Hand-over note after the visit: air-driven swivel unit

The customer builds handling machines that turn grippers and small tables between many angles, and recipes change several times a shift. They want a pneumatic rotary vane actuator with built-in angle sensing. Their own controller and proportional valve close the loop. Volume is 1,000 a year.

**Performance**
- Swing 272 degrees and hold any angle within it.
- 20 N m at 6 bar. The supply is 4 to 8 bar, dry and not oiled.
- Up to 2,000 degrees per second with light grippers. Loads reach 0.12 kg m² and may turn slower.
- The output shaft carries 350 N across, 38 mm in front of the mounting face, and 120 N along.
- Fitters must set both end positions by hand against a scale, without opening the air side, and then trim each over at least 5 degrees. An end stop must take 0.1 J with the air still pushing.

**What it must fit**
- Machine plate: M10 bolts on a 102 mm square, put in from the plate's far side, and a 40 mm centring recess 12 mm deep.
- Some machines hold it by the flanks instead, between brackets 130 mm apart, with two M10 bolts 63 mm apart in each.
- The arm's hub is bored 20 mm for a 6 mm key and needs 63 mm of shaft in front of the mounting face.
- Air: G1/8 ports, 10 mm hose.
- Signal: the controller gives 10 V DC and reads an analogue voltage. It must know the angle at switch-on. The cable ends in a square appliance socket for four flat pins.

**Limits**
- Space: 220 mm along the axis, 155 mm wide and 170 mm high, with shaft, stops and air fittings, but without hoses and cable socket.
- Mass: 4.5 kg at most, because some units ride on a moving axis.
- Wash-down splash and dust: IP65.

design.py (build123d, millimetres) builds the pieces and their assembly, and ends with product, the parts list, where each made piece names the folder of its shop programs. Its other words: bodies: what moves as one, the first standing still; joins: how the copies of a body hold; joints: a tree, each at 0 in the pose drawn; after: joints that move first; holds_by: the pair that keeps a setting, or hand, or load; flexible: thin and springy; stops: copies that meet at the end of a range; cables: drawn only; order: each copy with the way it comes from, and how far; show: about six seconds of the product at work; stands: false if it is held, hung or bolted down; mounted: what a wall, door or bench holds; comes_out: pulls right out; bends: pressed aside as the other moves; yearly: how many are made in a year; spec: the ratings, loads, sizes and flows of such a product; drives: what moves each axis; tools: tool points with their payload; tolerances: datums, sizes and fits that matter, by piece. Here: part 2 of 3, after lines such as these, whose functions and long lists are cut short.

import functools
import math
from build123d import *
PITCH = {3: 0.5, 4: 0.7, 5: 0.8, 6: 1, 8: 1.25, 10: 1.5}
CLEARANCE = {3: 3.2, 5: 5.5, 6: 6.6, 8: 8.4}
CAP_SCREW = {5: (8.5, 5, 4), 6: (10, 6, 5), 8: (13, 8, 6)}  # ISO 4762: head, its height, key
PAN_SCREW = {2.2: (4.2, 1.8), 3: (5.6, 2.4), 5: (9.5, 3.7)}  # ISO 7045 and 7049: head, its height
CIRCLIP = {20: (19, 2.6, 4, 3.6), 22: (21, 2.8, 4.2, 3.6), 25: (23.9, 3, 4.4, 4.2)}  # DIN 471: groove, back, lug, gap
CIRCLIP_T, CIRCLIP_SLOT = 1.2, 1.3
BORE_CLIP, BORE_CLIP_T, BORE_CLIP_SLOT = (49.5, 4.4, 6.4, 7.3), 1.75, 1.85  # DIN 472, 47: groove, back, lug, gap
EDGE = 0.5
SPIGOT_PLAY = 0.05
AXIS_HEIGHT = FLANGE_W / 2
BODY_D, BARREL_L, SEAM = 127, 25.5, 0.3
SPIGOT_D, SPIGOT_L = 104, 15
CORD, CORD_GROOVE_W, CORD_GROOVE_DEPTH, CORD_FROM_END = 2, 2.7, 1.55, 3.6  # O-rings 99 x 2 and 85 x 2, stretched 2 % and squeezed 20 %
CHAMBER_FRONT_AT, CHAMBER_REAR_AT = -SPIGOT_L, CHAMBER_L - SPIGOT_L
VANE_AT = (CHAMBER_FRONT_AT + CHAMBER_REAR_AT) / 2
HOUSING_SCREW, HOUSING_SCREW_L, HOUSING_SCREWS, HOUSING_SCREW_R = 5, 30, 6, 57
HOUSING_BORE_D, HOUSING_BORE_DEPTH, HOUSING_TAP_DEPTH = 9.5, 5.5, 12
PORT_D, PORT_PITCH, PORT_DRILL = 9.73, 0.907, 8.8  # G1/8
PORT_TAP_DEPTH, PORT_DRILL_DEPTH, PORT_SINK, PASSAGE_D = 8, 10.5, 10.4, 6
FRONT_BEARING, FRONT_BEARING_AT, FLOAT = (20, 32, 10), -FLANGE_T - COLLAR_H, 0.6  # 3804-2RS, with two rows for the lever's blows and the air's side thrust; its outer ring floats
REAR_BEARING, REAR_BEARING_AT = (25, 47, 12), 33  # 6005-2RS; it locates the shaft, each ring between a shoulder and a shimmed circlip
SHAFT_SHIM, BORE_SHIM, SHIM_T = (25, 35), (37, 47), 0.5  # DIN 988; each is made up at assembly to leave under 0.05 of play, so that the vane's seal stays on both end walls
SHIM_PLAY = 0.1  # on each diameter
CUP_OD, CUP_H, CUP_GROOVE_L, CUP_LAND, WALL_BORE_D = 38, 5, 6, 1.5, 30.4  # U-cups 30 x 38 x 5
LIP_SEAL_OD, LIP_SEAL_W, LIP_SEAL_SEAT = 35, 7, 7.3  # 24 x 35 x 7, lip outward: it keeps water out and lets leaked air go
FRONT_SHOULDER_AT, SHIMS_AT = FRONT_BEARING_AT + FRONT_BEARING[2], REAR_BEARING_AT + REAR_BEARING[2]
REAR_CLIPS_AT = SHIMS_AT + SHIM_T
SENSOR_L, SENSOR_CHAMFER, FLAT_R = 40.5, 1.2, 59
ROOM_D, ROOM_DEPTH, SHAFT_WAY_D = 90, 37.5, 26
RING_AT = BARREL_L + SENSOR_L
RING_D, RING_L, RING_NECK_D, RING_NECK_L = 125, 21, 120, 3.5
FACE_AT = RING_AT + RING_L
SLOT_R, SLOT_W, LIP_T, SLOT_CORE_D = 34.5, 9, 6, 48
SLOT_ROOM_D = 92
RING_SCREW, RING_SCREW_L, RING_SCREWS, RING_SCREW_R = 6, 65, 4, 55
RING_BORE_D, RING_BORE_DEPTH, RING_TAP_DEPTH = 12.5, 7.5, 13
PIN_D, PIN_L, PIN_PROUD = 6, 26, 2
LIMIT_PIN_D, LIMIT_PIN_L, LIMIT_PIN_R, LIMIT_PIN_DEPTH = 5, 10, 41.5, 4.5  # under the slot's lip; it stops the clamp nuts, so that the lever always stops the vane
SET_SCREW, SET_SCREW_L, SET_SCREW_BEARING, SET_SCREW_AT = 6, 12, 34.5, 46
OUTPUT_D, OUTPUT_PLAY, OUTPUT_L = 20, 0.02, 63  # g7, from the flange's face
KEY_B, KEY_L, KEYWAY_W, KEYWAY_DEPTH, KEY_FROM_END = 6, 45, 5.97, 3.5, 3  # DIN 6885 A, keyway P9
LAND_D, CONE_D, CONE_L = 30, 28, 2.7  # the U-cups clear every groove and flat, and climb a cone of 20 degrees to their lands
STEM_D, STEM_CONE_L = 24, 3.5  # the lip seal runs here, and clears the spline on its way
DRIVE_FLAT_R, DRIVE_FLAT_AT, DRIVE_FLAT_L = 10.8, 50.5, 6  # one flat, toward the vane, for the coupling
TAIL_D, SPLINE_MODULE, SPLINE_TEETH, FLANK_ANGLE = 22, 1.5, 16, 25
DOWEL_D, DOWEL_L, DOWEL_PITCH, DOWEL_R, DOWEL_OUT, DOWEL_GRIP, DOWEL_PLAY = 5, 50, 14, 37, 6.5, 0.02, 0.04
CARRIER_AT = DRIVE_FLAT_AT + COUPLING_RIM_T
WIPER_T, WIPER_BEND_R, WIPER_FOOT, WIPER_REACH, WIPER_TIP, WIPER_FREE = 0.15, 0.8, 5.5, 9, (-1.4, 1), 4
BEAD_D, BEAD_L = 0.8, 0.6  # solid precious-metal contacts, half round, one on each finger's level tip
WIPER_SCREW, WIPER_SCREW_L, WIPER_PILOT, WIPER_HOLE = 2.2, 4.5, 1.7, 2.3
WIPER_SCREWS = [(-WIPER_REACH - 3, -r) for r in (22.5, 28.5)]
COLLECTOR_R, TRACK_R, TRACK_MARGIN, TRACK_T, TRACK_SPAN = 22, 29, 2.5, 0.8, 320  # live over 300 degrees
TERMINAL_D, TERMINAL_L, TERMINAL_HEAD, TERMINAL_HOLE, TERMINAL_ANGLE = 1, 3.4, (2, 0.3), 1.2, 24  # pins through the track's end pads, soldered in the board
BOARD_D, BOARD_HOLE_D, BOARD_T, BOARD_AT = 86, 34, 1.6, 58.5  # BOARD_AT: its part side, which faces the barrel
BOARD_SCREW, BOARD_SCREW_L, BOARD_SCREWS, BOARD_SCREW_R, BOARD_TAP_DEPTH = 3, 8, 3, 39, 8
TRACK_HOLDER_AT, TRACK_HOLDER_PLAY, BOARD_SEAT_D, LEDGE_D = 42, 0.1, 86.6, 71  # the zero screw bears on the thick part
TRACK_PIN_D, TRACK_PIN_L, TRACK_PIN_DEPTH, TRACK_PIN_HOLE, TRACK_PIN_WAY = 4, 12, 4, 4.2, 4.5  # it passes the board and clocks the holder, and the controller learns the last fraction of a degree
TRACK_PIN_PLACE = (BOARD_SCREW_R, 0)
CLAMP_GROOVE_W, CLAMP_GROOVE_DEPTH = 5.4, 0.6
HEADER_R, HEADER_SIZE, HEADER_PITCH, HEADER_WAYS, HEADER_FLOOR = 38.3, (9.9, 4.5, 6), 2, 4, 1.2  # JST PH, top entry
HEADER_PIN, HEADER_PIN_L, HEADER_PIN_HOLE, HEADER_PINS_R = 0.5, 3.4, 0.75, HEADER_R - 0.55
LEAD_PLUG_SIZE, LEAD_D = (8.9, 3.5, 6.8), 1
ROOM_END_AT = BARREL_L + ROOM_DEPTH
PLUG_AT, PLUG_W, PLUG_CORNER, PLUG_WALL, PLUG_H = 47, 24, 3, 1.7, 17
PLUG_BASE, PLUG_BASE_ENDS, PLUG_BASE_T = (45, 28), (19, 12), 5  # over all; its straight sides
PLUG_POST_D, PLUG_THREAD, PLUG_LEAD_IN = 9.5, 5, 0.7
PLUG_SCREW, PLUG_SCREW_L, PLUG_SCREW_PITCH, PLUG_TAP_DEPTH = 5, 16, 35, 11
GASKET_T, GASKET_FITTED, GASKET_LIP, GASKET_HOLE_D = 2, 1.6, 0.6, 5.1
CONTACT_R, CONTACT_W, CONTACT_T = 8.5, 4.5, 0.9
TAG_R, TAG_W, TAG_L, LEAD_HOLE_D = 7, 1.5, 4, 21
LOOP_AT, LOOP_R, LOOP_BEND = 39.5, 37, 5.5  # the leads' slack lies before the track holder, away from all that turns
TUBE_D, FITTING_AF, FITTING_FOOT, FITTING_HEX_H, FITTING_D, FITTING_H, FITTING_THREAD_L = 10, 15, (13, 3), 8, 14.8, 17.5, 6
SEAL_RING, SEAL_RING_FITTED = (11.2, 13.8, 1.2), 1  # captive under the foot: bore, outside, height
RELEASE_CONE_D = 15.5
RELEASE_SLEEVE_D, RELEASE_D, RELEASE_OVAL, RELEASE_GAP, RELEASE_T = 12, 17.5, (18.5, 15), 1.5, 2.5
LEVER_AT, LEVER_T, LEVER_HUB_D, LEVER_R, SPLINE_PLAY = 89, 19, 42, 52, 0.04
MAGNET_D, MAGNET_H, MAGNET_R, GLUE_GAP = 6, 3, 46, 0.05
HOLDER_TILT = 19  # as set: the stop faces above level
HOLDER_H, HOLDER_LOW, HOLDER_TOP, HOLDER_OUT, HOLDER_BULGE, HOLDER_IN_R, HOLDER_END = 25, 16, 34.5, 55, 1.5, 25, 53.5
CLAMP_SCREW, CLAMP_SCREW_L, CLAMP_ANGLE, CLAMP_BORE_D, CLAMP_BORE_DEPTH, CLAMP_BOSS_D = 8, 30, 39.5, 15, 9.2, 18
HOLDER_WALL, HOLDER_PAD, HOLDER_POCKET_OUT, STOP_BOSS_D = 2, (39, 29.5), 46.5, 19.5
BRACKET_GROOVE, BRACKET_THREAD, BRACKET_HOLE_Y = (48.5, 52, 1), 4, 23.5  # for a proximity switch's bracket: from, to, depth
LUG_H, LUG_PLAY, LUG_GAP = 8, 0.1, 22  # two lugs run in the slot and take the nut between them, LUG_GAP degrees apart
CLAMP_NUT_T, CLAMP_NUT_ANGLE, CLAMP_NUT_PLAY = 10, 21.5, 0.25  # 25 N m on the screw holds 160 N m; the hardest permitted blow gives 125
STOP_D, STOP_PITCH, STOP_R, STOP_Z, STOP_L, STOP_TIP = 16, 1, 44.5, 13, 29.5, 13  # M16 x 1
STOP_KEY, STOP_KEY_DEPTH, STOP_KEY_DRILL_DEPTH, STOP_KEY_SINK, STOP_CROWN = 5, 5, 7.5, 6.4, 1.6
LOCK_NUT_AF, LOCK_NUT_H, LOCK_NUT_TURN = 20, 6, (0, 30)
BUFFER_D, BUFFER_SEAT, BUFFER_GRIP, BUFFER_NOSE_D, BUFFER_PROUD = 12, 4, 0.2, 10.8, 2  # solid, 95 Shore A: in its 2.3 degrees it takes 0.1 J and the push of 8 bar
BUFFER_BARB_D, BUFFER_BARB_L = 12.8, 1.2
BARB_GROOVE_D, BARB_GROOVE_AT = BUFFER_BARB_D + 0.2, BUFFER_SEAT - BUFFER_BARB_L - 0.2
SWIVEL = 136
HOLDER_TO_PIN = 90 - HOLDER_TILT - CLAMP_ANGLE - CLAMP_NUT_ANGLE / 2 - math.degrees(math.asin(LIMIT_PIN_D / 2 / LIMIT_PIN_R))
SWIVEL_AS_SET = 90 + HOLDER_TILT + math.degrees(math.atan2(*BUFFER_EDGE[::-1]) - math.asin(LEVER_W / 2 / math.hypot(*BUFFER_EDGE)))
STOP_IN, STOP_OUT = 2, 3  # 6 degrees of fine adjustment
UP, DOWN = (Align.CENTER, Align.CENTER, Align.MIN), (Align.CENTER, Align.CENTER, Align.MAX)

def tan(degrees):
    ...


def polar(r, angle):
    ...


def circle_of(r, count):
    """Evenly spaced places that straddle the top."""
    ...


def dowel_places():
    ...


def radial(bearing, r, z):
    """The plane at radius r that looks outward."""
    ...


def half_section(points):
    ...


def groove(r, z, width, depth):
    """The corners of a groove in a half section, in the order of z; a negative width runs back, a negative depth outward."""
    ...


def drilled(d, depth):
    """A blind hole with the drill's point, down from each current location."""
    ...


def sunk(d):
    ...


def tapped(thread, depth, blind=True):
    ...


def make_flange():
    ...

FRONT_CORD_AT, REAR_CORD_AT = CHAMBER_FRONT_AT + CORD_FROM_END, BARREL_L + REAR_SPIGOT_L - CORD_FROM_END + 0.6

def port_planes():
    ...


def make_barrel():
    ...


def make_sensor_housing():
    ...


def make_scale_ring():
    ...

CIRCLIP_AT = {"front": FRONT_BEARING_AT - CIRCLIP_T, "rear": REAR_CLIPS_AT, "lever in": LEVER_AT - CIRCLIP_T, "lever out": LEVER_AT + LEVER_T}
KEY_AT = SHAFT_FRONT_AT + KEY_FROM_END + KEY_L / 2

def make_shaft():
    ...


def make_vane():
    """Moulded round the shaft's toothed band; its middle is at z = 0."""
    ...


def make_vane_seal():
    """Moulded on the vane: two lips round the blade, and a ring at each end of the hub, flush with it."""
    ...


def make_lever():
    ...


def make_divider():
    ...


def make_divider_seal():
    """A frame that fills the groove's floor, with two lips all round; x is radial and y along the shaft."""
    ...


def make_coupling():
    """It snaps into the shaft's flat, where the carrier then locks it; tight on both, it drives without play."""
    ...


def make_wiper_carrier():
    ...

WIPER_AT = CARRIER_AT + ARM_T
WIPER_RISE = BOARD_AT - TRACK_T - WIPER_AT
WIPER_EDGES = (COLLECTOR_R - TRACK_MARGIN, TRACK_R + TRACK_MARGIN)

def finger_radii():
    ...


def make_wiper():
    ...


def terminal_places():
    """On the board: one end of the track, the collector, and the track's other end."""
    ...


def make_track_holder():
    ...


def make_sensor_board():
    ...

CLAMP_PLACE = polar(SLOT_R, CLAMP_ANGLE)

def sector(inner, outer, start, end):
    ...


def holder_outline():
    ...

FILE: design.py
def holder_casting(stock=0.0):
    """The right holder before it is drilled: x points along the lever that it stops, and z = 0 lies on the scale."""
    reach = (SLOT_W - LUG_PLAY) / 2 + stock
    band = sector(SLOT_R - reach, SLOT_R + reach, 0, HOLDER_END)
    free = sector(HOLDER_IN_R, HOLDER_OUT, CLAMP_ANGLE - LUG_GAP / 2, CLAMP_ANGLE + LUG_GAP / 2)
    outline = holder_outline()
    corner = (HOLDER_TOP - HOLDER_WALL) / tan(HOLDER_END) + HOLDER_WALL / math.sin(math.radians(HOLDER_END))
    with BuildPart() as boss:
        with BuildSketch(Plane.XZ):
            with Locations((STOP_R, STOP_Z)):
                Circle(STOP_BOSS_D / 2)
        extrude(amount=-HOLDER_TOP)
    with BuildPart() as pocket:
        with BuildSketch(Plane.XY.offset(STOP_Z)) as plan:
            Polygon(CLAMP_PLACE, (CLAMP_PLACE[0], HOLDER_LOW + HOLDER_WALL), (HOLDER_PAD[0], HOLDER_LOW + HOLDER_WALL), HOLDER_PAD, (HOLDER_POCKET_OUT, HOLDER_PAD[1]),
                    (HOLDER_POCKET_OUT, HOLDER_TOP - HOLDER_WALL), (corner, HOLDER_TOP - HOLDER_WALL), (corner - 4 / tan(HOLDER_END), HOLDER_TOP - HOLDER_WALL - 4), align=None)
            with Locations(CLAMP_PLACE):
                Circle(CLAMP_BOSS_D / 2 - 0.2, mode=Mode.SUBTRACT)
            fillet(plan.vertices(), 0.6)
        extrude(amount=HOLDER_H)
        add(boss.part, mode=Mode.SUBTRACT)
    with BuildPart() as holder:
        extrude(outline.moved(Location((0, 0, -stock))), amount=HOLDER_H + stock)
        with BuildSketch(Plane.XZ):
            with BuildLine():
                ThreePointArc((HOLDER_OUT, HOLDER_H), (HOLDER_OUT + HOLDER_BULGE, STOP_Z), (HOLDER_OUT, 2 * STOP_Z - HOLDER_H))
                Polyline((HOLDER_OUT, 2 * STOP_Z - HOLDER_H), (HOLDER_OUT, -LUG_H), (2 * HOLDER_OUT, -LUG_H), (2 * HOLDER_OUT, HOLDER_H), (HOLDER_OUT, HOLDER_H))
            make_face()
            with Locations((BRACKET_GROOVE[0], HOLDER_H)):
                Rectangle(BRACKET_GROOVE[1] - BRACKET_GROOVE[0], BRACKET_GROOVE[2], align=(Align.MIN, Align.MAX))
        extrude(amount=-HOLDER_TOP, mode=Mode.SUBTRACT)
        add(pocket.part, mode=Mode.SUBTRACT)
        with BuildSketch():
            add(outline)
            add(band, mode=Mode.INTERSECT)
            add(free, mode=Mode.SUBTRACT)
        extrude(amount=-LUG_H)
    return holder.part


@functools.cache
def make_right_holder():
    casting = holder_casting()
    with BuildPart() as holder:
        add(casting)
        with Locations((*CLAMP_PLACE, HOLDER_H)):
            Cylinder(CLAMP_BORE_D / 2, CLAMP_BORE_DEPTH, align=DOWN, mode=Mode.SUBTRACT)
            Cylinder(CLEARANCE[CLAMP_SCREW] / 2, HOLDER_H, align=DOWN, mode=Mode.SUBTRACT)
        with Locations((STOP_R, BRACKET_HOLE_Y, HOLDER_H)):
            tapped(BRACKET_THREAD, HOLDER_H - STOP_Z, blind=False)
        with Locations(Plane((STOP_R, HOLDER_TOP, STOP_Z), z_dir=(0, 1, 0))):
            Cylinder(STOP_D / 2, HOLDER_TOP, align=DOWN, mode=Mode.SUBTRACT)
            sunk(STOP_D + 2 * SEAM)
    return holder.part


def make_left_holder():
    right = make_right_holder()
    with BuildPart() as holder:
        add(right)
        mirror(about=Plane.YZ, mode=Mode.REPLACE)
    return holder.part


def clamp_nut_outline():
    shape = sector(SLOT_CORE_D / 2 + CLAMP_NUT_PLAY, SLOT_ROOM_D / 2 - CLAMP_NUT_PLAY, -CLAMP_NUT_ANGLE / 2, CLAMP_NUT_ANGLE / 2)
    with BuildSketch() as outline:
        add(shape)
        fillet(outline.vertices(), 1.5)
    return outline.sketch


def make_clamp_nut():
    """Its arcs follow the T-slot, so that it can't turn."""
    with BuildPart() as nut:
        extrude(clamp_nut_outline(), amount=-CLAMP_NUT_T)
        with Locations((SLOT_R, 0)):
            tapped(CLAMP_SCREW, CLAMP_NUT_T, blind=False)
    return nut.part


def stop_screw_section():
    return [(BUFFER_D / 2, 0, SEAM), (STOP_D / 2, 0, 0.7), (STOP_D / 2, STOP_L, STOP_CROWN), (0, STOP_L), (0, BUFFER_SEAT), (BUFFER_D / 2, BUFFER_SEAT),
            *groove(BUFFER_D / 2, BARB_GROOVE_AT, BUFFER_BARB_L, (BUFFER_D - BARB_GROOVE_D) / 2)[::-1]]


def make_stop_screw():
    with BuildPart() as screw:
        revolve(half_section(stop_screw_section()), Axis.Z)
        with Locations((0, 0, STOP_L)):
            sunk(STOP_KEY_SINK)
            drilled(STOP_KEY, STOP_KEY_DRILL_DEPTH)
        with BuildSketch(Plane.XY.offset(STOP_L)):
            RegularPolygon(STOP_KEY / 2, 6, major_radius=False)
        extrude(amount=-STOP_KEY_DEPTH, mode=Mode.SUBTRACT)
    return screw.part


def make_lock_nut():
    with BuildPart() as nut:
        with BuildSketch():
            RegularPolygon(LOCK_NUT_AF / 2, 6, major_radius=False)
            Circle(STOP_D / 2, mode=Mode.SUBTRACT)
        extrude(amount=LOCK_NUT_H)
        with Locations(Plane.XY.offset(LOCK_NUT_H), Plane((0, 0, 0), z_dir=(0, 0, -1))):
            sunk(STOP_D + 2 * EDGE)
    return nut.part


def make_buffer():
    """z = 0 lies on the floor of the stop screw's bore. Its barb keeps it there, and the slimmer nose leaves room to bulge."""
    r, nose, length = (BUFFER_D + BUFFER_GRIP) / 2, BUFFER_NOSE_D / 2, BUFFER_SEAT + BUFFER_PROUD
    with BuildPart() as buffer:
        revolve(half_section([(0, 0), (BUFFER_D / 2 - 0.3, 0), (BUFFER_BARB_D / 2, BUFFER_BARB_L - 0.3), (BUFFER_BARB_D / 2, BUFFER_BARB_L), (r, BUFFER_BARB_L),
                              (r - 0.02, BUFFER_SEAT / 2), (nose + 0.1, BUFFER_SEAT / 2 + 0.6), (nose, length, 0.4), (0, length)]), Axis.Z)
    return buffer.part


# ================================================================ plug and fittings
def plug_outline(grow):
    (length, width), (side, end) = PLUG_BASE, PLUG_BASE_ENDS
    quarter = [(length / 2 + grow, end / 2 + grow / 2), (side / 2 + grow / 4, width / 2 + grow)]
    half = quarter + [(-x, y) for x, y in quarter[::-1]]
    return half + [(-x, -y) for x, y in half]


def make_plug_gasket():
    with BuildPart() as gasket:
        with BuildSketch():
            Polygon(*plug_outline(GASKET_LIP), align=None)
            Circle(LEAD_HOLE_D / 2, mode=Mode.SUBTRACT)
            with GridLocations(PLUG_SCREW_PITCH, 0, 2, 1):
                Circle(GASKET_HOLE_D / 2, mode=Mode.SUBTRACT)
        extrude(amount=GASKET_T)
    return gasket.part


def make_plug_contact():
    """A flat pin along x from the plug's centre, with its solder tag below the base."""
    with BuildPart() as contact:
        with BuildSketch(Plane.XZ) as blade:
            with Locations((CONTACT_R, PLUG_BASE_T)):
                Rectangle(CONTACT_W, PLUG_H - PLUG_BASE_T - 1, align=(Align.CENTER, Align.MIN))
            chamfer(blade.vertices().group_by(Axis.Y)[-1], 1)
            with Locations((TAG_R, -TAG_L)):
                Rectangle(TAG_W, TAG_L + PLUG_BASE_T, align=(Align.CENTER, Align.MIN))
        extrude(amount=CONTACT_T / 2, both=True)
    return contact.part


def make_plug():
    contact = make_plug_contact()
    with BuildPart() as plug:
        with BuildSketch():
            Polygon(*plug_outline(0), align=None)
            with GridLocations(PLUG_SCREW_PITCH, 0, 2, 1):
                Circle(CLEARANCE[PLUG_SCREW] / 2, mode=Mode.SUBTRACT)
        extrude(amount=PLUG_BASE_T)
        with BuildSketch(Plane.XY.offset(PLUG_BASE_T)) as shroud:
            Rectangle(PLUG_W, PLUG_W)
            chamfer(shroud.vertices(), PLUG_CORNER)
            offset(amount=-PLUG_WALL, kind=Kind.INTERSECTION, mode=Mode.SUBTRACT)
            Circle(PLUG_POST_D / 2)
            Circle(PLUG_THREAD / 2, mode=Mode.SUBTRACT)
        extrude(amount=PLUG_H - PLUG_BASE_T)
        chamfer(plug.faces().group_by(Axis.Z)[-1].sort_by(SortBy.AREA)[-1].inner_wires()[0].edges(), PLUG_LEAD_IN)
        with BuildSketch(Plane.XY.offset(PLUG_BASE_T)):  # a wide key and three ribs code the socket
            with Locations((PLUG_WALL - PLUG_W / 2, 0)):
                Rectangle(2.4, 5, align=(Align.MIN, Align.CENTER))
            with PolarLocations(PLUG_W / 2 - PLUG_WALL, 3, -90, 270):
                Rectangle(1.2, 2, align=(Align.MAX, Align.CENTER))
        extrude(amount=PLUG_H - PLUG_BASE_T - 2 * PLUG_LEAD_IN)
        with PolarLocations(0, 4, 45):
            add(contact, mode=Mode.SUBTRACT)
    return plug.part


def make_track():
    """Laminate with the collector and the resistive track; its rim centres it in the holder, and its dead zone is at +y."""
    with BuildPart() as track:
        extrude(sector(WIPER_EDGES[0], (LEDGE_D - TRACK_HOLDER_PLAY) / 2, 270 - TRACK_SPAN / 2, 270 + TRACK_SPAN / 2), amount=TRACK_T)
        with Locations(*terminal_places()):
            Hole(TERMINAL_D / 2)
    return track.part


def make_track_terminal():
    """Its head, on z = 0, lies on a silver pad on the track's live face."""
    head, height = TERMINAL_HEAD
    with BuildPart() as terminal:
        revolve(half_section([(0, -TERMINAL_L), (TERMINAL_D / 2, -TERMINAL_L, 0.2), (TERMINAL_D / 2, 0), (head / 2, 0), (head / 2, height), (0, height)]), Axis.Z)
    return terminal.part


def make_wiper_contact():
    with BuildPart() as contact:
        with BuildSketch(Plane.XZ):
            Circle(BEAD_D / 2)
            split(bisect_by=Plane.XZ, keep=Keep.BOTTOM)
        extrude(amount=BEAD_L / 2, both=True)
    return contact.part


def make_header():
    """z = 0 lies on the board, and the mouth looks along +z."""
    with BuildPart() as header:
        Box(*HEADER_SIZE, align=UP)
        with Locations((0, 0, HEADER_FLOOR)):
            Box(*LEAD_PLUG_SIZE, align=UP, mode=Mode.SUBTRACT)
        with Locations((0, HEADER_PINS_R - HEADER_R)):
            with GridLocations(HEADER_PITCH, 0, HEADER_WAYS, 1):
                Box(HEADER_PIN, HEADER_PIN, HEADER_PIN_L, align=DOWN)
    return header.part


def make_lead_plug():
    width, depth, height = LEAD_PLUG_SIZE
    with BuildPart() as plug:
        Box(width + 0.06, depth, height, align=UP)  # held by friction
        with Locations((0, 0, height)):
            Box(*HEADER_SIZE[:2], 1, align=DOWN)
    return plug.part


def make_fitting():
    """G1/8 push-in fitting; z = 0 seats on the port."""
    foot_d, foot_h = FITTING_FOOT
    corner = FITTING_AF / math.sqrt(3)
    with BuildPart() as fitting:
        with BuildSketch(Plane.XY.offset(foot_h)):
            RegularPolygon(FITTING_AF / 2, 6, major_radius=False)
        extrude(amount=FITTING_HEX_H)
        revolve(half_section([(0, foot_h), (corner + 0.1, foot_h, 1.3), (corner + 0.1, foot_h + FITTING_HEX_H, 1.3), (0, foot_h + FITTING_HEX_H)]), Axis.Z, mode=Mode.INTERSECT)
        revolve(half_section([(0, -FITTING_THREAD_L), (PORT_D / 2, -FITTING_THREAD_L, EDGE), (PORT_D / 2, 0), (SEAL_RING[0] / 2, 0), (SEAL_RING[0] / 2, SEAL_RING_FITTED),
                              (foot_d / 2, SEAL_RING_FITTED), (foot_d / 2, foot_h), (FITTING_D / 2, foot_h), (FITTING_D / 2, FITTING_H, EDGE), (0, FITTING_H)]), Axis.Z)
        with Locations((0, 0, FITTING_H)):
            Cylinder(PASSAGE_D / 2, FITTING_H + FITTING_THREAD_L, align=DOWN, mode=Mode.SUBTRACT)
            Cylinder(TUBE_D / 2 + 0.1, FITTING_H - foot_h, align=DOWN, mode=Mode.SUBTRACT)
            Cylinder(RELEASE_SLEEVE_D / 2, 1, align=DOWN, mode=Mode.SUBTRACT)
        with Locations((0, 0, FITTING_H - 1)):
            Cylinder(RELEASE_SLEEVE_D / 2 + 0.4, 4, align=DOWN, mode=Mode.SUBTRACT)
    return fitting.part


def make_sealing_ring():
    bore, outside, height = SEAL_RING
    with BuildPart() as ring:
        revolve(half_section([(bore / 2, 0), (outside / 2, 0, 0.3), (outside / 2, height, 0.3), (bore / 2, height)]), Axis.Z)
    return ring.part


def release_ring(length, width, height, neck_d):
    with BuildPart() as ring:
        with BuildSketch(Plane.XY.offset(FITTING_H + RELEASE_GAP)):
            Circle(length / 2) if length == width else Ellipse(length / 2, width / 2)
        extrude(amount=height)
        chamfer(ring.faces().sort_by(Axis.Z)[-1].edges(), EDGE)
        with Locations((0, 0, FITTING_H + RELEASE_GAP)):
            Cylinder(RELEASE_SLEEVE_D / 2, RELEASE_GAP + 1, align=DOWN)
            Cone(RELEASE_SLEEVE_D / 2, neck_d / 2, RELEASE_GAP / 2, align=DOWN)
        with Locations((0, 0, FITTING_H - 1)):
            Cone(RELEASE_SLEEVE_D / 2 - 0.2, RELEASE_SLEEVE_D / 2 + 0.4, 2.5, align=DOWN)
        Cylinder(TUBE_D / 2 + 0.1, 2 * FITTING_H, align=UP, mode=Mode.SUBTRACT)
    return ring.part


def make_round_release_ring():
    return release_ring(RELEASE_D, RELEASE_D, RELEASE_T, RELEASE_CONE_D)


def make_oval_release_ring():
    return release_ring(*RELEASE_OVAL, RELEASE_T - 0.7, RELEASE_SLEEVE_D + 1)


# ================================================================ standard parts
def make_cap_screw(d, length):
    head, height, key = CAP_SCREW[d]
    with BuildPart() as screw:
        revolve(half_section([(0, -length), (d / 2, -length, 0.6), (d / 2, 0), (head / 2, 0), (head / 2, height, d / 12), (0, height)]), Axis.Z)
        with BuildSketch(Plane.XY.offset(height)):
            RegularPolygon(key / 2, 6, major_radius=False)
        extrude(amount=-0.55 * height, mode=Mode.SUBTRACT)
    return screw.part


def make_pan_screw(d, length, point=0.0):
    head, height = PAN_SCREW[d]
    with BuildPart() as screw:
        tip = [(0.2, -length), (d / 2, point - length)] if point else [(d / 2, -length, d / 8)]
        revolve(half_section([(0, -length), *tip, (d / 2, 0), (head / 2, 0), (head / 2, height), (0, height)]), Axis.Z)
        fillet(screw.faces().sort_by(Axis.Z)[-1].edges(), 0.55 * height)
        with BuildSketch(Plane.XY.offset(height)):
            Rectangle(0.5 * head, 0.11 * head)
            Rectangle(0.11 * head, 0.5 * head)
        extrude(amount=-0.55 * height, mode=Mode.SUBTRACT)
    return screw.part


def make_set_screw():
    with BuildPart() as screw:
        revolve(half_section([(0, -SET_SCREW_L), (SET_SCREW / 2, -SET_SCREW_L, 1), (SET_SCREW / 2, 0), (0, 0)]), Axis.Z)
        with BuildSketch():
            RegularPolygon(SET_SCREW / 4, 6, major_radius=False)
        extrude(amount=-3.9, mode=Mode.SUBTRACT)
    return screw.part


def make_bearing_ring(bearing, outer):
    """The outer ring carries the two rubber seals, which lie a little below its faces."""
    bore, outside, width = bearing
    split_r, seal_r = ((bore + share * (outside - bore)) / 2 for share in (0.32, 0.72))
    with BuildPart() as ring:
        if outer:
            revolve(half_section([(split_r + 0.05, SEAM), (seal_r, SEAM), (seal_r, 0), (outside / 2, 0, 0.3), (outside / 2, width, 0.3),
                                  (seal_r, width), (seal_r, width - SEAM), (split_r + 0.05, width - SEAM)]), Axis.Z)
        else:
            revolve(half_section([(bore / 2, 0, 0.3), (split_r, 0), (split_r, width), (bore / 2, width, 0.3)]), Axis.Z)
    return ring.part


def make_circlip(d):
    groove_d, back, lug, gap = CIRCLIP[d]
    inner, across = groove_d / 2, gap / 2 + 2
    with BuildPart() as clip:
        with BuildSketch() as flat:
            with Locations((0, 0.2 * back)):
                Circle(inner + 0.8 * back)
            with Locations((-across, -0.6 * inner), (across, -0.6 * inner)):
                Rectangle(4, inner + lug, align=(Align.CENTER, Align.MAX))
            Circle(inner + lug, mode=Mode.INTERSECT)
            Circle(inner, mode=Mode.SUBTRACT)
            Rectangle(gap, inner + 2 * lug, align=(Align.CENTER, Align.MAX), mode=Mode.SUBTRACT)
            fillet(flat.vertices(), 0.15 * back)
            with Locations(*[(side * across, -math.sqrt((inner + lug - 2) ** 2 - across**2)) for side in (-1, 1)]):
                Circle(1, mode=Mode.SUBTRACT)
        extrude(amount=CIRCLIP_T)
    return clip.part


def make_bore_circlip():
    groove_d, back, lug, gap = BORE_CLIP
    outer, hole = groove_d / 2, 2.5
    reach, across = outer - lug + hole, gap / 2 + hole
    with BuildPart() as clip:
        with BuildSketch() as flat:
            Circle(outer + back)
            with Locations((0, -0.2 * back)):
                Circle(outer - 0.8 * back, mode=Mode.SUBTRACT)
            with Locations(Rot(0, 0, math.degrees(math.asin(across / reach))) * Pos(-gap / 4, -outer)):
                Rectangle(2 * hole + gap / 2, 2 * lug)
            mirror(about=Plane.YZ)
            Circle(outer, mode=Mode.INTERSECT)
            Rectangle(gap, 2 * outer, align=(Align.CENTER, Align.MAX), mode=Mode.SUBTRACT)
            fillet(flat.vertices(), 0.2 * back)
            with Locations(*[(side * across, -math.sqrt(reach**2 - across**2)) for side in (-1, 1)]):
                Circle(hole / 2, mode=Mode.SUBTRACT)
        extrude(amount=BORE_CLIP_T)
    return clip.part


def make_shim(bore, outside):
    with BuildPart() as shim:
        with BuildSketch():
            Circle((outside - SHIM_PLAY) / 2)
            Circle((bore + SHIM_PLAY) / 2, mode=Mode.SUBTRACT)
        extrude(amount=SHIM_T)
    return shim.part


def make_u_cup():
    """The heel lies on z = 0, and the lips open toward the pressure."""
    shape = [(0.5, 0.55), (0.3, 1), (0.12, 1), (0, 0.82), (0.05, 0.4), (0.02, 0.06), (0.07, 0), (0.93, 0), (0.98, 0.06), (0.95, 0.4), (1, 0.82), (0.88, 1), (0.7, 1)]
    with BuildPart() as cup:
        revolve(half_section([(LAND_D / 2 + across * (CUP_OD - LAND_D) / 2, up * CUP_H) for across, up in shape]), Axis.Z)
    return cup.part


def make_lip_seal():
    case = [(0.93, 0), (1, 0.1), (1, 0.9), (0.93, 1), (0.76, 1), (0.72, 0.95), (0.72, 0.28)]
    lip = [(0.3, 0.28), (0.25, 0.42), (0.38, 0.58), (0.4, 0.85), (0.3, 0.95), (0.23, 0.95), (0, 0.72), (0.205, 0.28), (0.22, 0)]
    with BuildPart() as seal:
        revolve(half_section([(STEM_D / 2 + across * (LIP_SEAL_OD - STEM_D) / 2, up * LIP_SEAL_W) for across, up in case + lip]), Axis.Z)
    return seal.part


def make_o_ring(spigot_d):
    """As stretched on the floor of its groove."""
    with BuildPart() as ring:
        Torus((spigot_d - SPIGOT_PLAY + CORD) / 2 - CORD_GROOVE_DEPTH, CORD / 2)
    return ring.part


def make_pin(d, length, end):
    with BuildPart() as pin:
        revolve(half_section([(0, 0), (d / 2, 0, end), (d / 2, length, end), (0, length)]), Axis.Z)
    return pin.part


def make_spring_pin(d, length):
    r, wall = d / 2, d / 5
    with BuildPart() as pin:
        revolve(half_section([(r - wall, 0), (r - wall / 2, 0), (r, -wall), (r, wall - length), (r - wall / 2, -length), (r - wall, -length)]), Axis.Z)
        Box(0.6 * wall, d, length, align=(Align.CENTER, Align.MAX, Align.MAX), mode=Mode.SUBTRACT)
    return pin.part


def make_key():
    with BuildPart() as key:
        with BuildSketch():
            SlotOverall(KEY_L, KEY_B)
        extrude(amount=KEY_B)
        chamfer(key.faces().filter_by(Axis.Z).edges(), 0.3)
    return key.part


# ================================================================ places
MODULE = Location((0, 0, AXIS_HEIGHT), (90, 0, 0))
FLIP = Rot(0, 180, 0)
SIDES = {"left": -1, "right": 1}


def at(station, x=0, y=0):
    return MODULE * Pos(x, y, station)


def on(plane):
    return MODULE * Location(plane)


def holder_place(side):
    return at(FACE_AT) * Rot(0, 0, side * HOLDER_TILT)


def stop_place(side, along):
    """On the stop screw's axis, with z pointing away from the lever."""
    return holder_place(side) * Pos(side * STOP_R, along, STOP_Z) * Rot(-90, 0, 0)


def clamp_place(side, z):
    return holder_place(side) * Pos(side * CLAMP_PLACE[0], CLAMP_PLACE[1], z)


def point(place, x=0, y=0, z=0):
    return [round(v, 3) for v in (place * Pos(x, y, z)).position]


def way(place, x=0, y=0, z=1):
    return [round(v, 5) for v in (place * Pos(x, y, z)).position - place.position]


BOARD = at(BOARD_AT) * FLIP
HEADER = BOARD * Pos(0, HEADER_R, 0)
LEAD_PLUG = HEADER * Pos(0, 0, HEADER_FLOOR)
PLUG = on(radial(0, FLAT_R + GASKET_FITTED, PLUG_AT))
LEFT_PORT, RIGHT_PORT = (on(plane) for plane in port_planes())
SET_SCREW_PLACE = on(radial(SET_SCREW_BEARING, (ROOM_D - TRACK_HOLDER_PLAY) / 2 - CLAMP_GROOVE_DEPTH + SET_SCREW_L, SET_SCREW_AT))
CUP_HEEL = CUP_LAND + CUP_GROOVE_L

if __name__ == "__main__":
    u_cup, circlip, dowel, contact, fitting = make_u_cup(), make_circlip(TAIL_D), make_pin(DOWEL_D, DOWEL_L, 0.5), make_plug_contact(), make_fitting()
    housing_screw, ring_screw = make_cap_screw(HOUSING_SCREW, HOUSING_SCREW_L), make_cap_screw(RING_SCREW, RING_SCREW_L)
    clamp_screw, plug_screw = make_cap_screw(CLAMP_SCREW, CLAMP_SCREW_L), make_pan_screw(PLUG_SCREW, PLUG_SCREW_L)
    board_screw, wiper_screw = make_pan_screw(BOARD_SCREW, BOARD_SCREW_L), make_pan_screw(WIPER_SCREW, WIPER_SCREW_L, 1.6)
    clamp_nut, stop_screw, lock_nut, buffer = make_clamp_nut(), make_stop_screw(), make_lock_nut(), make_buffer()
    bead, terminal, sealing_ring = make_wiper_contact(), make_track_terminal(), make_sealing_ring()
    assembly = Compound(children=[
        at(0) * make_flange(),  # Flange-1
        at(0) * make_barrel(),  # Barrel-1
        at(FRONT_CORD_AT) * make_o_ring(SPIGOT_D),  # Chamber O-ring-1
        at(REAR_CORD_AT) * make_o_ring(ROOM_D),  # Sensor O-ring-1
        *[at(BARREL_L - HOUSING_BORE_DEPTH, x, y) * housing_screw for x, y in circle_of(HOUSING_SCREW_R, HOUSING_SCREWS)],  # Housing screw
        at(CHAMBER_FRONT_AT - CUP_HEEL) * u_cup,  # Shaft seal-1
        at(CHAMBER_REAR_AT + CUP_HEEL) * FLIP * u_cup,  # Shaft seal-2
        at(VANE_AT) * make_divider(),  # Divider-1
        at(VANE_AT) * Location(Plane.YZ) * make_divider_seal(),  # Divider seal-1
        *[at(CHAMBER_FRONT_AT - DOWEL_OUT, x, y) * dowel for x, y in dowel_places()],  # Dowel
        at(0) * make_shaft(),  # Shaft-1
        at(VANE_AT) * make_vane(),  # Vane-1
        at(VANE_AT) * make_vane_seal(),  # Vane seal-1
        on(radial(0, OUTPUT_D / 2 - KEYWAY_DEPTH, KEY_AT)) * Rot(0, 0, 90) * make_key(),  # Key-1
        at(FRONT_BEARING_AT) * make_bearing_ring(FRONT_BEARING, True),  # Front bearing outer ring-1
        at(FRONT_BEARING_AT) * make_bearing_ring(FRONT_BEARING, False),  # Front bearing inner ring-1
        at(REAR_BEARING_AT) * make_bearing_ring(REAR_BEARING, True),  # Rear bearing outer ring-1
        at(REAR_BEARING_AT) * make_bearing_ring(REAR_BEARING, False),  # Rear bearing inner ring-1
        at(SHIMS_AT) * make_shim(*SHAFT_SHIM),  # Shaft shim-1
        at(SHIMS_AT) * make_shim(*BORE_SHIM),  # Bore shim-1
        at(CIRCLIP_AT["front"]) * make_circlip(FRONT_BEARING[0]),  # Front circlip-1
        at(CIRCLIP_AT["rear"]) * make_circlip(REAR_BEARING[0]),  # Rear circlip-1
        at(REAR_CLIPS_AT) * make_bore_circlip(),  # Bore circlip-1
        *[at(CIRCLIP_AT[name]) * circlip for name in ("lever in", "lever out")],  # Circlip
        at(DRIVE_FLAT_AT) * make_coupling(),  # Coupling-1
        at(CARRIER_AT) * make_wiper_carrier(),  # Wiper carrier-1
        at(WIPER_AT) * make_wiper(),  # Wiper-1
        *[at(WIPER_AT + WIPER_RISE - BEAD_D / 2, 0, -r) * bead for r in finger_radii()],  # Wiper contact
        *[at(WIPER_AT + WIPER_T, x, y) * wiper_screw for x, y in WIPER_SCREWS],  # Wiper screw
        at(BARREL_L) * make_sensor_housing(),  # Sensor housing-1
        at(ROOM_END_AT + LIP_SEAL_SEAT - LIP_SEAL_W) * make_lip_seal(),  # Sensor seal-1
        at(ROOM_END_AT + TRACK_PIN_DEPTH - TRACK_PIN_L, *TRACK_PIN_PLACE) * make_pin(TRACK_PIN_D, TRACK_PIN_L, 0.5),  # Track pin-1
        at(RING_AT + RING_NECK_L - LIMIT_PIN_DEPTH + LIMIT_PIN_L, 0, LIMIT_PIN_R) * make_spring_pin(LIMIT_PIN_D, LIMIT_PIN_L),  # Limit pin-1
        at(TRACK_HOLDER_AT) * make_track_holder(),  # Track holder-1
        SET_SCREW_PLACE * make_set_screw(),  # Zero screw-1
        BOARD * Pos(0, 0, -BOARD_T) * make_sensor_board(),  # Sensor board-1
        BOARD * make_track(),  # Track-1
        *[BOARD * Pos(x, y, TRACK_T) * terminal for x, y in terminal_places()],  # Track terminal
        HEADER * make_header(),  # Board socket-1
        LEAD_PLUG * make_lead_plug(),  # Lead plug-1
        *[at(BOARD_AT + BOARD_T, x, y) * board_screw for x, y in circle_of(BOARD_SCREW_R, BOARD_SCREWS)],  # Board screw
        PLUG * Pos(0, 0, -GASKET_FITTED) * make_plug_gasket(),  # Plug gasket-1
        PLUG * make_plug(),  # Plug-1
        *[PLUG * Rot(0, 0, 45 + 90 * k) * contact for k in range(4)],  # Plug contact
        *[PLUG * Pos(side * PLUG_SCREW_PITCH / 2, 0, PLUG_BASE_T) * plug_screw for side in SIDES.values()],  # Plug screw
        LEFT_PORT * fitting,  # Fitting A-1
        LEFT_PORT * Rot(0, 0, 90) * make_oval_release_ring(),  # Release ring A-1
        LEFT_PORT * Pos(0, 0, SEAL_RING_FITTED - SEAL_RING[2]) * sealing_ring,  # Sealing ring A-1
        RIGHT_PORT * Rot(0, 0, 30) * fitting,  # Fitting B-1
        RIGHT_PORT * make_round_release_ring(),  # Release ring B-1
        RIGHT_PORT * Pos(0, 0, SEAL_RING_FITTED - SEAL_RING[2]) * sealing_ring,  # Sealing ring B-1

        at(RING_AT) * make_scale_ring(),  # Scale ring-1
        at(FACE_AT + PIN_PROUD, 0, RING_SCREW_R) * make_spring_pin(PIN_D, PIN_L),  # Spring pin-1
        *[at(FACE_AT - RING_BORE_DEPTH, x, y) * ring_screw for x, y in circle_of(RING_SCREW_R, RING_SCREWS)],  # Ring screw
        at(LEVER_AT) * make_lever(),  # Lever-1
        at(LEVER_AT + LEVER_T - MAGNET_H, 0, -MAGNET_R) * make_pin(MAGNET_D, MAGNET_H, 0.2),  # Magnet-1
        holder_place(-1) * make_left_holder(),  # Left holder-1
        holder_place(1) * make_right_holder(),  # Right holder-1
        *[at(FACE_AT - LIP_T) * Rot(0, 0, 90 - side * (90 - HOLDER_TILT - CLAMP_ANGLE)) * clamp_nut for side in SIDES.values()],  # Clamp nut
        *[clamp_place(side, HOLDER_H - CLAMP_BORE_DEPTH) * clamp_screw for side in SIDES.values()],  # Clamp screw
        *[stop_place(side, STOP_TIP) * stop_screw for side in SIDES.values()],  # Stop screw
        *[stop_place(side, HOLDER_TOP) * Rot(0, 0, turn) * lock_nut for side, turn in zip(SIDES.values(), LOCK_NUT_TURN)],  # Lock nut
        *[stop_place(side, STOP_TIP + BUFFER_SEAT) * FLIP * buffer for side in SIDES.values()],  # Buffer
    ])


# ================================================================ the product
def copies(name, count):
    return [f"{name}-{k + 1}" for k in range(count)]


def made(folder, material, finish, **more):
    return {"folder": folder, "material": material, "finish": finish, **more}


def thread(male, d, pitch, start, end):
    return {"male": male, "d": d, "pitch": pitch, "from": list(start), "to": list(end)}


def lead(pin):
    """From the tag of that pin through the wall's hole, round a slack loop, and into its way in the lead plug."""
    x, tag = (pin - 2.5) * HEADER_PITCH, PLUG * Rot(0, 0, 45 + 90 * pin) * Pos(TAG_R, 0, -TAG_L)
    loop = [at(LOOP_AT, x, LOOP_R) * Rot(-turn, 0, 0) for turn in (40, 110, 180)]
    return [["frame", point(tag), way(tag, z=-1)], *[["frame", point(place, y=LOOP_BEND), way(place, z=-1)] for place in loop],
            ["frame", point(LEAD_PLUG, -x, 0, LEAD_PLUG_SIZE[2]), way(LEAD_PLUG, z=-1)]]


REAR, FRONT, TOP = way(MODULE), way(MODULE, z=-1), way(MODULE, 0, 1, 0)
ALUMINIUM, ANODISED = "aluminium 6061-T6", "anodised aluminium"
POLYESTER = "PBT-GF30"
PLUG_NAME = "appliance plug, square, 4 flat pins, IP65, 50 V 6 A"
FITTING_A, FITTING_B = (f"push-in pneumatic fitting G1/8, 10 mm tube, straight, {ring} release ring, 10 bar" for ring in ("oval", "round"))
FRONT_BEARING_NAME, REAR_BEARING_NAME = "sealed double-row ball bearing 3804-2RS, 20 x 32 x 10", "sealed ball bearing 6005-2RS, 25 x 47 x 12"
TRACK_NAME = "conductive-plastic potentiometer track 5k linear with collector, on laminate, three solder pins, 42 V"
FITTING_THREAD = [thread(True, PORT_D, PORT_PITCH, (0, 0, 0), (0, 0, -FITTING_THREAD_L))]
TURNS_IN, TURNS_OUT, STOP_OFF, NUT_OFF = (360 * travel / STOP_PITCH for travel in (STOP_IN, STOP_OUT, STOP_L + STOP_IN + 1, STOP_TIP + STOP_L - HOLDER_TOP + 1))
BEADS, TERMINALS = copies("Wiper contact", len(finger_radii())), copies("Track terminal", len(terminal_places()))
STOPS_WIDE = {f"{name} {joint}": value for joint, value in (("stop", TURNS_OUT), ("nut", -TURNS_OUT), ("holder", HOLDER_TO_PIN)) for name in SIDES}

product = {
    "name": "Servo-pneumatic swivel module, size 40",
    "yearly": 1000,
    "stands": False,
    "mounted": ["Flange-1"],
    "pieces": {
        "Flange": made("flange", ALUMINIUM, ANODISED),
        "Barrel": made("barrel", ALUMINIUM, ANODISED),
        "Sensor housing": made("sensor_housing", ALUMINIUM, ANODISED),
        "Scale ring": made("scale_ring", ALUMINIUM, ANODISED),
        "Shaft": made("shaft", "alloy steel 42CrMo4", "nickel"),
        "Vane": made("vane", POLYESTER, "black plastic"),
        "Vane seal": made("vane_seal", "TPU", "#d9a441 plastic"),
        "Divider": made("divider", ALUMINIUM, "aluminium"),
        "Divider seal": made("divider_seal", "TPU", "#d9a441 plastic"),
        "Coupling": made("coupling", "TPU", "#d9a441 plastic"),
        "Wiper carrier": made("wiper_carrier", POLYESTER, "black plastic"),
        "Wiper": made("wiper", "stainless spring steel 301", "stainless steel", flexible=True),
        "Track holder": made("track_holder", ALUMINIUM, "aluminium"),
        "Sensor board": made("sensor_board", "FR4", "green"),
        "Plug gasket": made("plug_gasket", "rubber NBR", "black rubber"),
        "Lever": made("lever", ALUMINIUM, ANODISED),
        "Left holder": made("left_holder", "cast steel", "zinc steel", threads=[thread(False, STOP_D, STOP_PITCH, (-STOP_R, HOLDER_TOP, STOP_Z), (-STOP_R, HOLDER_LOW, STOP_Z))]),
        "Right holder": made("right_holder", "cast steel", "zinc steel", threads=[thread(False, STOP_D, STOP_PITCH, (STOP_R, HOLDER_TOP, STOP_Z), (STOP_R, HOLDER_LOW, STOP_Z))]),
        "Clamp nut": made("clamp_nut", "alloy steel 42CrMo4", "zinc steel"),
        "Stop screw": made("stop_screw", "free-cutting steel 11SMnPb30", "zinc steel", threads=[thread(True, STOP_D, STOP_PITCH, (0, 0, 0), (0, 0, STOP_L))]),
        "Lock nut": made("lock_nut", "free-cutting steel 11SMnPb30", "zinc steel", threads=[thread(False, STOP_D, STOP_PITCH, (0, 0, 0), (0, 0, LOCK_NUT_H))]),
        "Buffer": made("buffer", "TPU", "#d8d8d2 plastic"),
        "Front bearing outer ring": {"bought": FRONT_BEARING_NAME, "material": "bearing steel 100Cr6", "finish": "bright steel", "grams": 15},
        "Front bearing inner ring": {"bought": FRONT_BEARING_NAME, "material": "bearing steel 100Cr6", "finish": "bright steel", "grams": 9},
        "Rear bearing outer ring": {"bought": REAR_BEARING_NAME, "material": "bearing steel 100Cr6", "finish": "bright steel", "grams": 52},
        "Rear bearing inner ring": {"bought": REAR_BEARING_NAME, "material": "bearing steel 100Cr6", "finish": "bright steel", "grams": 26},
        "Chamber O-ring": {"bought": "ORING 99x2", "material": "rubber NBR"},
        "Sensor O-ring": {"bought": "ORING 85x2", "material": "rubber NBR"},
        # The U-cups and the lip seal are drawn as fitted, not as sold
        "Shaft seal": {"bought": "pneumatic rod seal 30 x 38 x 5, polyurethane u-cup", "material": "TPU", "finish": "blue", "grams": 2},
        "Sensor seal": {"bought": "rotary shaft seal 24 x 35 x 7, type A, nbr", "material": "rubber", "finish": "black rubber", "grams": 8},
        "Shaft shim": {"bought": "shim ring 25 x 35 x 0.5, steel, DIN 988", "material": "steel strip, cold rolled", "finish": "steel", "grams": 1.85},
        "Bore shim": {"bought": "shim ring 37 x 47 x 0.5, steel, DIN 988", "material": "steel strip, cold rolled", "finish": "steel", "grams": 2.6},
        "Front circlip": {"bought": "shaft circlip DIN 471 20 x 1.2, groove 19 x 1.3", "material": "spring steel", "finish": "zinc steel", "grams": 1.3, "flexible": True},
        "Rear circlip": {"bought": "shaft circlip DIN 471 25 x 1.2, groove 23.9 x 1.3", "material": "spring steel", "finish": "zinc steel", "grams": 1.8, "flexible": True},
        "Bore circlip": {"bought": "bore circlip DIN 472 47 x 1.75, groove 49.5 x 1.85", "material": "spring steel", "finish": "zinc steel", "grams": 6.5, "flexible": True},
        "Circlip": {"bought": "shaft circlip DIN 471 22 x 1.2, groove 21 x 1.3", "material": "spring steel", "finish": "zinc steel", "grams": 1.5, "flexible": True},
        "Key": {"bought": "parallel key DIN6885 A 6 x 6 x 45, steel C45", "material": "steel C45", "finish": "bright steel", "grams": 12.3},
        "Spring pin": {"bought": "slotted spring pin ISO 8752 6 x 26, heavy duty, 26.04 kN", "material": "spring steel", "finish": "blackened steel", "grams": 3.4},
        "Limit pin": {"bought": "slotted spring pin ISO 8752 5 x 10, heavy duty, 17.54 kN", "material": "spring steel", "finish": "blackened steel", "grams": 0.9},
        "Dowel": {"bought": "ISO2338 5x50"},
        "Track pin": {"bought": "ISO2338 4x12"},
        "Magnet": {"bought": "MAGNET 6x3"},
        "Housing screw": {"bought": "ISO4762 M5x30"},
        "Ring screw": {"bought": "ISO4762 M6x65", "finish": "zinc steel"},
        "Clamp screw": {"bought": "ISO4762 M8x30", "finish": "zinc steel"},
        "Zero screw": {"bought": "ISO4026 M6x12"},
        "Plug screw": {"bought": "ISO7045 M5x16", "finish": "blackened steel"},
        "Board screw": {"bought": "ISO7045 M3x8"},
        "Wiper screw": {"bought": "TAPPING 2.2x4.5"},
        "Wiper contact": {"bought": "weld-on contact profile, solid palladium-silver, half round 0.8, cut 0.6 long", "material": "palladium-silver", "finish": "nickel"},
        "Track": {"bought": TRACK_NAME, "material": "FR4", "finish": "black plastic", "grams": 3.6},
        "Track terminal": {"bought": TRACK_NAME, "material": "brass", "finish": "nickel", "grams": 0.03},
        "Board socket": {"bought": "JST PH header B4B-PH-K, top entry, 4 ways, 2 A", "material": "PA6", "finish": "white plastic", "grams": 0.4},
        "Lead plug": {"bought": "JST PH crimp housing PHR-4 with contacts, 2 A", "material": "PA6", "finish": "white plastic", "grams": 0.3},
        "Plug": {"bought": PLUG_NAME, "material": "PA6-GF30", "finish": "black plastic", "grams": 10, "threads": [thread(False, PLUG_THREAD, PITCH[PLUG_THREAD], (0, 0, PLUG_H), (0, 0, PLUG_BASE_T))]},
        "Plug contact": {"bought": PLUG_NAME, "material": "brass", "finish": "nickel", "grams": 0.5},
        "Fitting A": {"bought": FITTING_A, "material": "brass", "finish": "nickel", "grams": 18, "threads": FITTING_THREAD},
        "Release ring A": {"bought": FITTING_A, "material": "pom", "finish": "#0a9fe0 plastic", "grams": 0.7},
        "Sealing ring A": {"bought": FITTING_A, "material": "rubber NBR", "finish": "black rubber", "grams": 0.07},
        "Fitting B": {"bought": FITTING_B, "material": "brass", "finish": "nickel", "grams": 18, "threads": FITTING_THREAD},
        "Release ring B": {"bought": FITTING_B, "material": "pom", "finish": "black plastic", "grams": 0.9},
        "Sealing ring B": {"bought": FITTING_B, "material": "rubber NBR", "finish": "black rubber", "grams": 0.07},
    },
    "bodies": {
        "frame": ["Flange-1"],
        "rotor": ["Shaft-1", "Vane-1", "Vane seal-1", "Key-1", "Front bearing inner ring-1", "Rear bearing inner ring-1", "Shaft shim-1", "Front circlip-1", "Rear circlip-1", *copies("Circlip", 2),
                  "Coupling-1", "Wiper carrier-1", "Wiper-1", *BEADS, *copies("Wiper screw", 2), "Lever-1", "Magnet-1"],
        **{f"{name} holder": [f"{name.title()} holder-1", f"Clamp nut-{k}", f"Clamp screw-{k}"] for k, name in enumerate(SIDES, 1)},
        **{f"{name} stop": [f"Stop screw-{k}", f"Buffer-{k}"] for k, name in enumerate(SIDES, 1)},
        **{f"{name} nut": [f"Lock nut-{k}"] for k, name in enumerate(SIDES, 1)},
    },
    "joins": [
        ["Vane-1", "Shaft-1", "overmould"], ["Vane seal-1", "Vane-1", "overmould"], ["Key-1", "Shaft-1", "press"],
        ["Front bearing inner ring-1", "Shaft-1", "press"], ["Rear bearing inner ring-1", "Shaft-1", "press"],
        ["Rear circlip-1", "Shaft-1", "press"],  # its spring grips the groove's floor
        ["Dowel-1", "Divider-1", "press"], ["Dowel-2", "Divider-1", "press"], ["Track pin-1", "Sensor housing-1", "press"], ["Limit pin-1", "Sensor housing-1", "press"],
        # Flat and lugs carry the torque; the flat's ends keep the coupling, and the coupling's barb the carrier.
        ["Coupling-1", "Shaft-1", "press"], ["Wiper carrier-1", "Coupling-1", "press"], ["Sensor seal-1", "Sensor housing-1", "press"],
        *[[bead, "Wiper-1", "weld"] for bead in BEADS], *[[terminal, "Sensor board-1", "solder"] for terminal in TERMINALS],
        # The lead plug holds by its friction catch
        ["Track-1", "Sensor board-1", "glue"], ["Board socket-1", "Sensor board-1", "solder"], ["Lead plug-1", "Board socket-1", "press"],
        ["Release ring A-1", "Fitting A-1", "snap"], ["Release ring B-1", "Fitting B-1", "snap"],
        ["Spring pin-1", "Scale ring-1", "press"], ["Magnet-1", "Lever-1", "glue"], ["Buffer-1", "Stop screw-1", "snap"], ["Buffer-2", "Stop screw-2", "snap"],
    ],
    "joints": [
        {"name": "swivel", "type": "hinge", "on": "frame", "moves": "rotor", "at": point(at(VANE_AT)), "axis": REAR, "range": [-SWIVEL, SWIVEL], "after": STOPS_WIDE},
        # A holder slides only with its clamp screw slackened, and then anywhere between the limit pin and the lever
        *[{"name": f"{name} holder", "type": "hinge", "on": "frame", "moves": f"{name} holder", "at": point(at(FACE_AT)), "axis": way(MODULE, z=side),
           "range": [-2 * SWIVEL_AS_SET, HOLDER_TO_PIN], "after": {"swivel": -side * SWIVEL_AS_SET}, "holds_by": [f"{name.title()} holder-1", "Scale ring-1"]} for name, side in SIDES.items()],
        # The lock nut jams the stop screw in its holder; it works from TURNS_IN to TURNS_OUT, and beyond that it unscrews.
        *[{"name": f"{name} stop", "type": "screw", "on": f"{name} holder", "moves": f"{name} stop", "at": point(stop_place(side, HOLDER_LOW)), "axis": way(stop_place(side, 0)),
           "pitch": STOP_PITCH, "range": [-TURNS_IN, STOP_OFF], "comes_out": True, "after": {f"{name} nut": TURNS_IN}, "holds_by": [f"Stop screw-{k}", f"{name.title()} holder-1"]} for k, (name, side) in enumerate(SIDES.items(), 1)],
        *[{"name": f"{name} nut", "type": "screw", "on": f"{name} stop", "moves": f"{name} nut", "at": point(stop_place(side, HOLDER_TOP)), "axis": way(stop_place(side, 0)),
           "pitch": STOP_PITCH, "range": [-TURNS_OUT, NUT_OFF], "comes_out": True, "after": {f"{name} stop": TURNS_OUT}, "holds_by": [f"Lock nut-{k}", f"{name.title()} holder-1"]} for k, (name, side) in enumerate(SIDES.items(), 1)],
    ],
    "stops": [{"joint": f"{name} holder", "at": HOLDER_TO_PIN, "between": [f"Clamp nut-{k}", "Limit pin-1"]} for k, name in enumerate(SIDES, 1)],
    "bends": [["Buffer-1", "Lever-1"], ["Buffer-2", "Lever-1"], ["Wiper-1", "Track-1"]],
    "drives": [{"joint": "swivel", "by": ["Barrel-1", "Vane-1"], "rated": 20, "peak": 29.2, "speed": 2000, "brake": False}],
    "tools": [{"on": "Shaft-1", "at": point(at(KEY_AT)), "payload_kg": 35}],
    # Air: 4 to 8 bar from a proportional 5/3 valve outside, through fitting A or B into the chamber on that side of the divider; the machine's exhaust valve is the stop circuit.
    # Sensor rail: 10 V DC from the controller, 2 mA, on the plug's pins 1 (red) and 3 (blue) to the two ends of the 5k track.
    # The wiper returns through the collector and 1k on pin 2 (white) to the controller's analogue input; pin 4 (yellow) is the screen, on the track holder.
    "cables": [{"d": LEAD_D, "finish": f"{colour} plastic", "through": lead(pin)} for pin, colour in enumerate(("red", "white", "blue", "yellow"), 1)],
    "order": [
        # Seals are folded or stretched into their grooves, and the vane and its seal are moulded in place, not slid on
        {"put": ["Flange-1"]},
        {"put": ["Shaft seal-1"], "from": REAR, "travel": 30},
        {"group": "rotor", "steps": [{"put": ["Shaft-1"]}, {"put": ["Vane-1"], "from": REAR, "travel": 130}, {"put": ["Vane seal-1"], "from": REAR, "travel": 130}]},
        {"put": ["@rotor"], "from": REAR, "travel": 95},
        {"put": ["Front bearing outer ring-1", "Front bearing inner ring-1"], "from": FRONT, "travel": 70},
        {"put": ["Front circlip-1"], "from": FRONT, "travel": 60},
        {"group": "divider", "steps": [{"put": ["Divider-1"]}, {"put": copies("Dowel", 2), "from": REAR, "travel": 50}, {"put": ["Divider seal-1"], "from": [1, 0, 0], "travel": 20}]},
        {"put": ["@divider"], "from": REAR, "travel": 140},
        {"group": "barrel", "steps": [{"put": ["Barrel-1"]}, {"put": ["Shaft seal-2"], "from": FRONT, "travel": 50},
                                      {"put": ["Chamber O-ring-1"], "from": FRONT, "travel": 12}, {"put": ["Sensor O-ring-1"], "from": REAR, "travel": 22}]},
        {"put": ["@barrel"], "from": REAR, "travel": 130},
        {"put": copies("Housing screw", HOUSING_SCREWS), "from": REAR, "travel": 45},
        {"put": ["Rear bearing outer ring-1", "Rear bearing inner ring-1"], "from": REAR, "travel": 85},
        {"put": ["Shaft shim-1"], "from": REAR, "travel": 72},
        {"put": ["Bore shim-1"], "from": REAR, "travel": 72},
        {"put": ["Rear circlip-1"], "from": REAR, "travel": 72},
        {"put": ["Bore circlip-1"], "from": REAR, "travel": 72},
        {"put": ["Coupling-1"], "from": REAR, "travel": 68},
        {"group": "spring", "steps": [{"put": ["Wiper-1"]}, {"put": BEADS, "from": REAR, "travel": 5}]},
        {"group": "wiper", "steps": [{"put": ["Wiper carrier-1"]}, {"put": ["@spring"], "from": REAR, "travel": 10}, {"put": copies("Wiper screw", 2), "from": REAR, "travel": 12}]},
        {"put": ["@wiper"], "from": REAR, "travel": 68},
        {"group": "track", "steps": [{"put": ["Sensor board-1"]}, {"put": ["Track-1", *TERMINALS], "from": FRONT, "travel": 10}, {"put": ["Board socket-1"], "from": FRONT, "travel": 10},
                                     {"put": ["Track holder-1"], "from": FRONT, "travel": 25}, {"put": copies("Board screw", BOARD_SCREWS), "from": REAR, "travel": 25}]},
        # The lead plug goes in through the plug's hole first, and is pushed home from the housing's open side.
        {"group": "sensor", "steps": [{"put": ["Sensor housing-1"]}, {"put": ["Limit pin-1"], "from": REAR, "travel": 30}, {"put": ["Sensor seal-1", "Track pin-1"], "from": FRONT, "travel": 50},
                                      {"put": ["@track"], "from": FRONT, "travel": 45}, {"put": ["Zero screw-1"], "from": way(SET_SCREW_PLACE), "travel": 25},
                                      {"put": ["Plug gasket-1"], "from": TOP, "travel": 15}, {"put": ["Plug-1", *copies("Plug contact", 4)], "from": TOP, "travel": 20},
                                      {"put": copies("Plug screw", 2), "from": TOP, "travel": 30}, {"put": ["Lead plug-1"], "from": FRONT, "travel": 35}]},
        {"put": ["@sensor"], "from": REAR, "travel": 95},
        *[{"put": [f"Clamp nut-{k}"], "from": way(MODULE, *polar(1, 90 - side * (90 - HOLDER_TILT - CLAMP_ANGLE)), 0), "travel": 45} for k, side in enumerate(SIDES.values(), 1)],
        {"group": "ring", "steps": [{"put": ["Scale ring-1"]}, {"put": ["Spring pin-1"], "from": REAR, "travel": 35}]},
        {"put": ["@ring"], "from": REAR, "travel": 60},
        {"put": copies("Ring screw", RING_SCREWS), "from": REAR, "travel": 80},
        {"put": ["Circlip-1"], "from": REAR, "travel": 30},
        {"group": "lever", "steps": [{"put": ["Lever-1"]}, {"put": ["Magnet-1"], "from": REAR, "travel": 8}]},
        {"put": ["@lever"], "from": REAR, "travel": 30},
        {"put": ["Circlip-2"], "from": REAR, "travel": 10},
        *[step for k, (name, side) in enumerate(SIDES.items(), 1) for step in (
            {"group": f"{name} stop", "steps": [{"put": [f"{name.title()} holder-1"]}, {"put": [f"Stop screw-{k}"], "from": way(stop_place(side, 0)), "travel": 30},
                                                {"put": [f"Buffer-{k}"], "from": way(stop_place(side, 0), z=-1), "travel": 15}, {"put": [f"Lock nut-{k}"], "from": way(stop_place(side, 0)), "travel": 15}]},
            {"put": [f"@{name} stop"], "from": REAR, "travel": 35},
            {"put": [f"Clamp screw-{k}"], "from": REAR, "travel": 45})],
        {"put": ["Fitting A-1", "Release ring A-1", "Sealing ring A-1"], "from": way(LEFT_PORT), "travel": 20},
        {"put": ["Fitting B-1", "Release ring B-1", "Sealing ring B-1"], "from": way(RIGHT_PORT), "travel": 20},
        {"put": ["Key-1"], "from": TOP, "travel": 12},
    ],
    "show": [
        {"move": {"swivel": 110}, "seconds": 0.7}, {"move": {"swivel": -110}, "seconds": 0.9}, {"move": {"swivel": 45}, "seconds": 0.7}, {"move": {"swivel": 0}, "seconds": 0.4},
        {"move": STOPS_WIDE, "seconds": 1},  # set by hand, with the air off
        {"move": {"swivel": 135}, "seconds": 0.7}, {"move": {"swivel": -135}, "seconds": 1}, {"move": {"swivel": 0}, "seconds": 0.7},
    ],
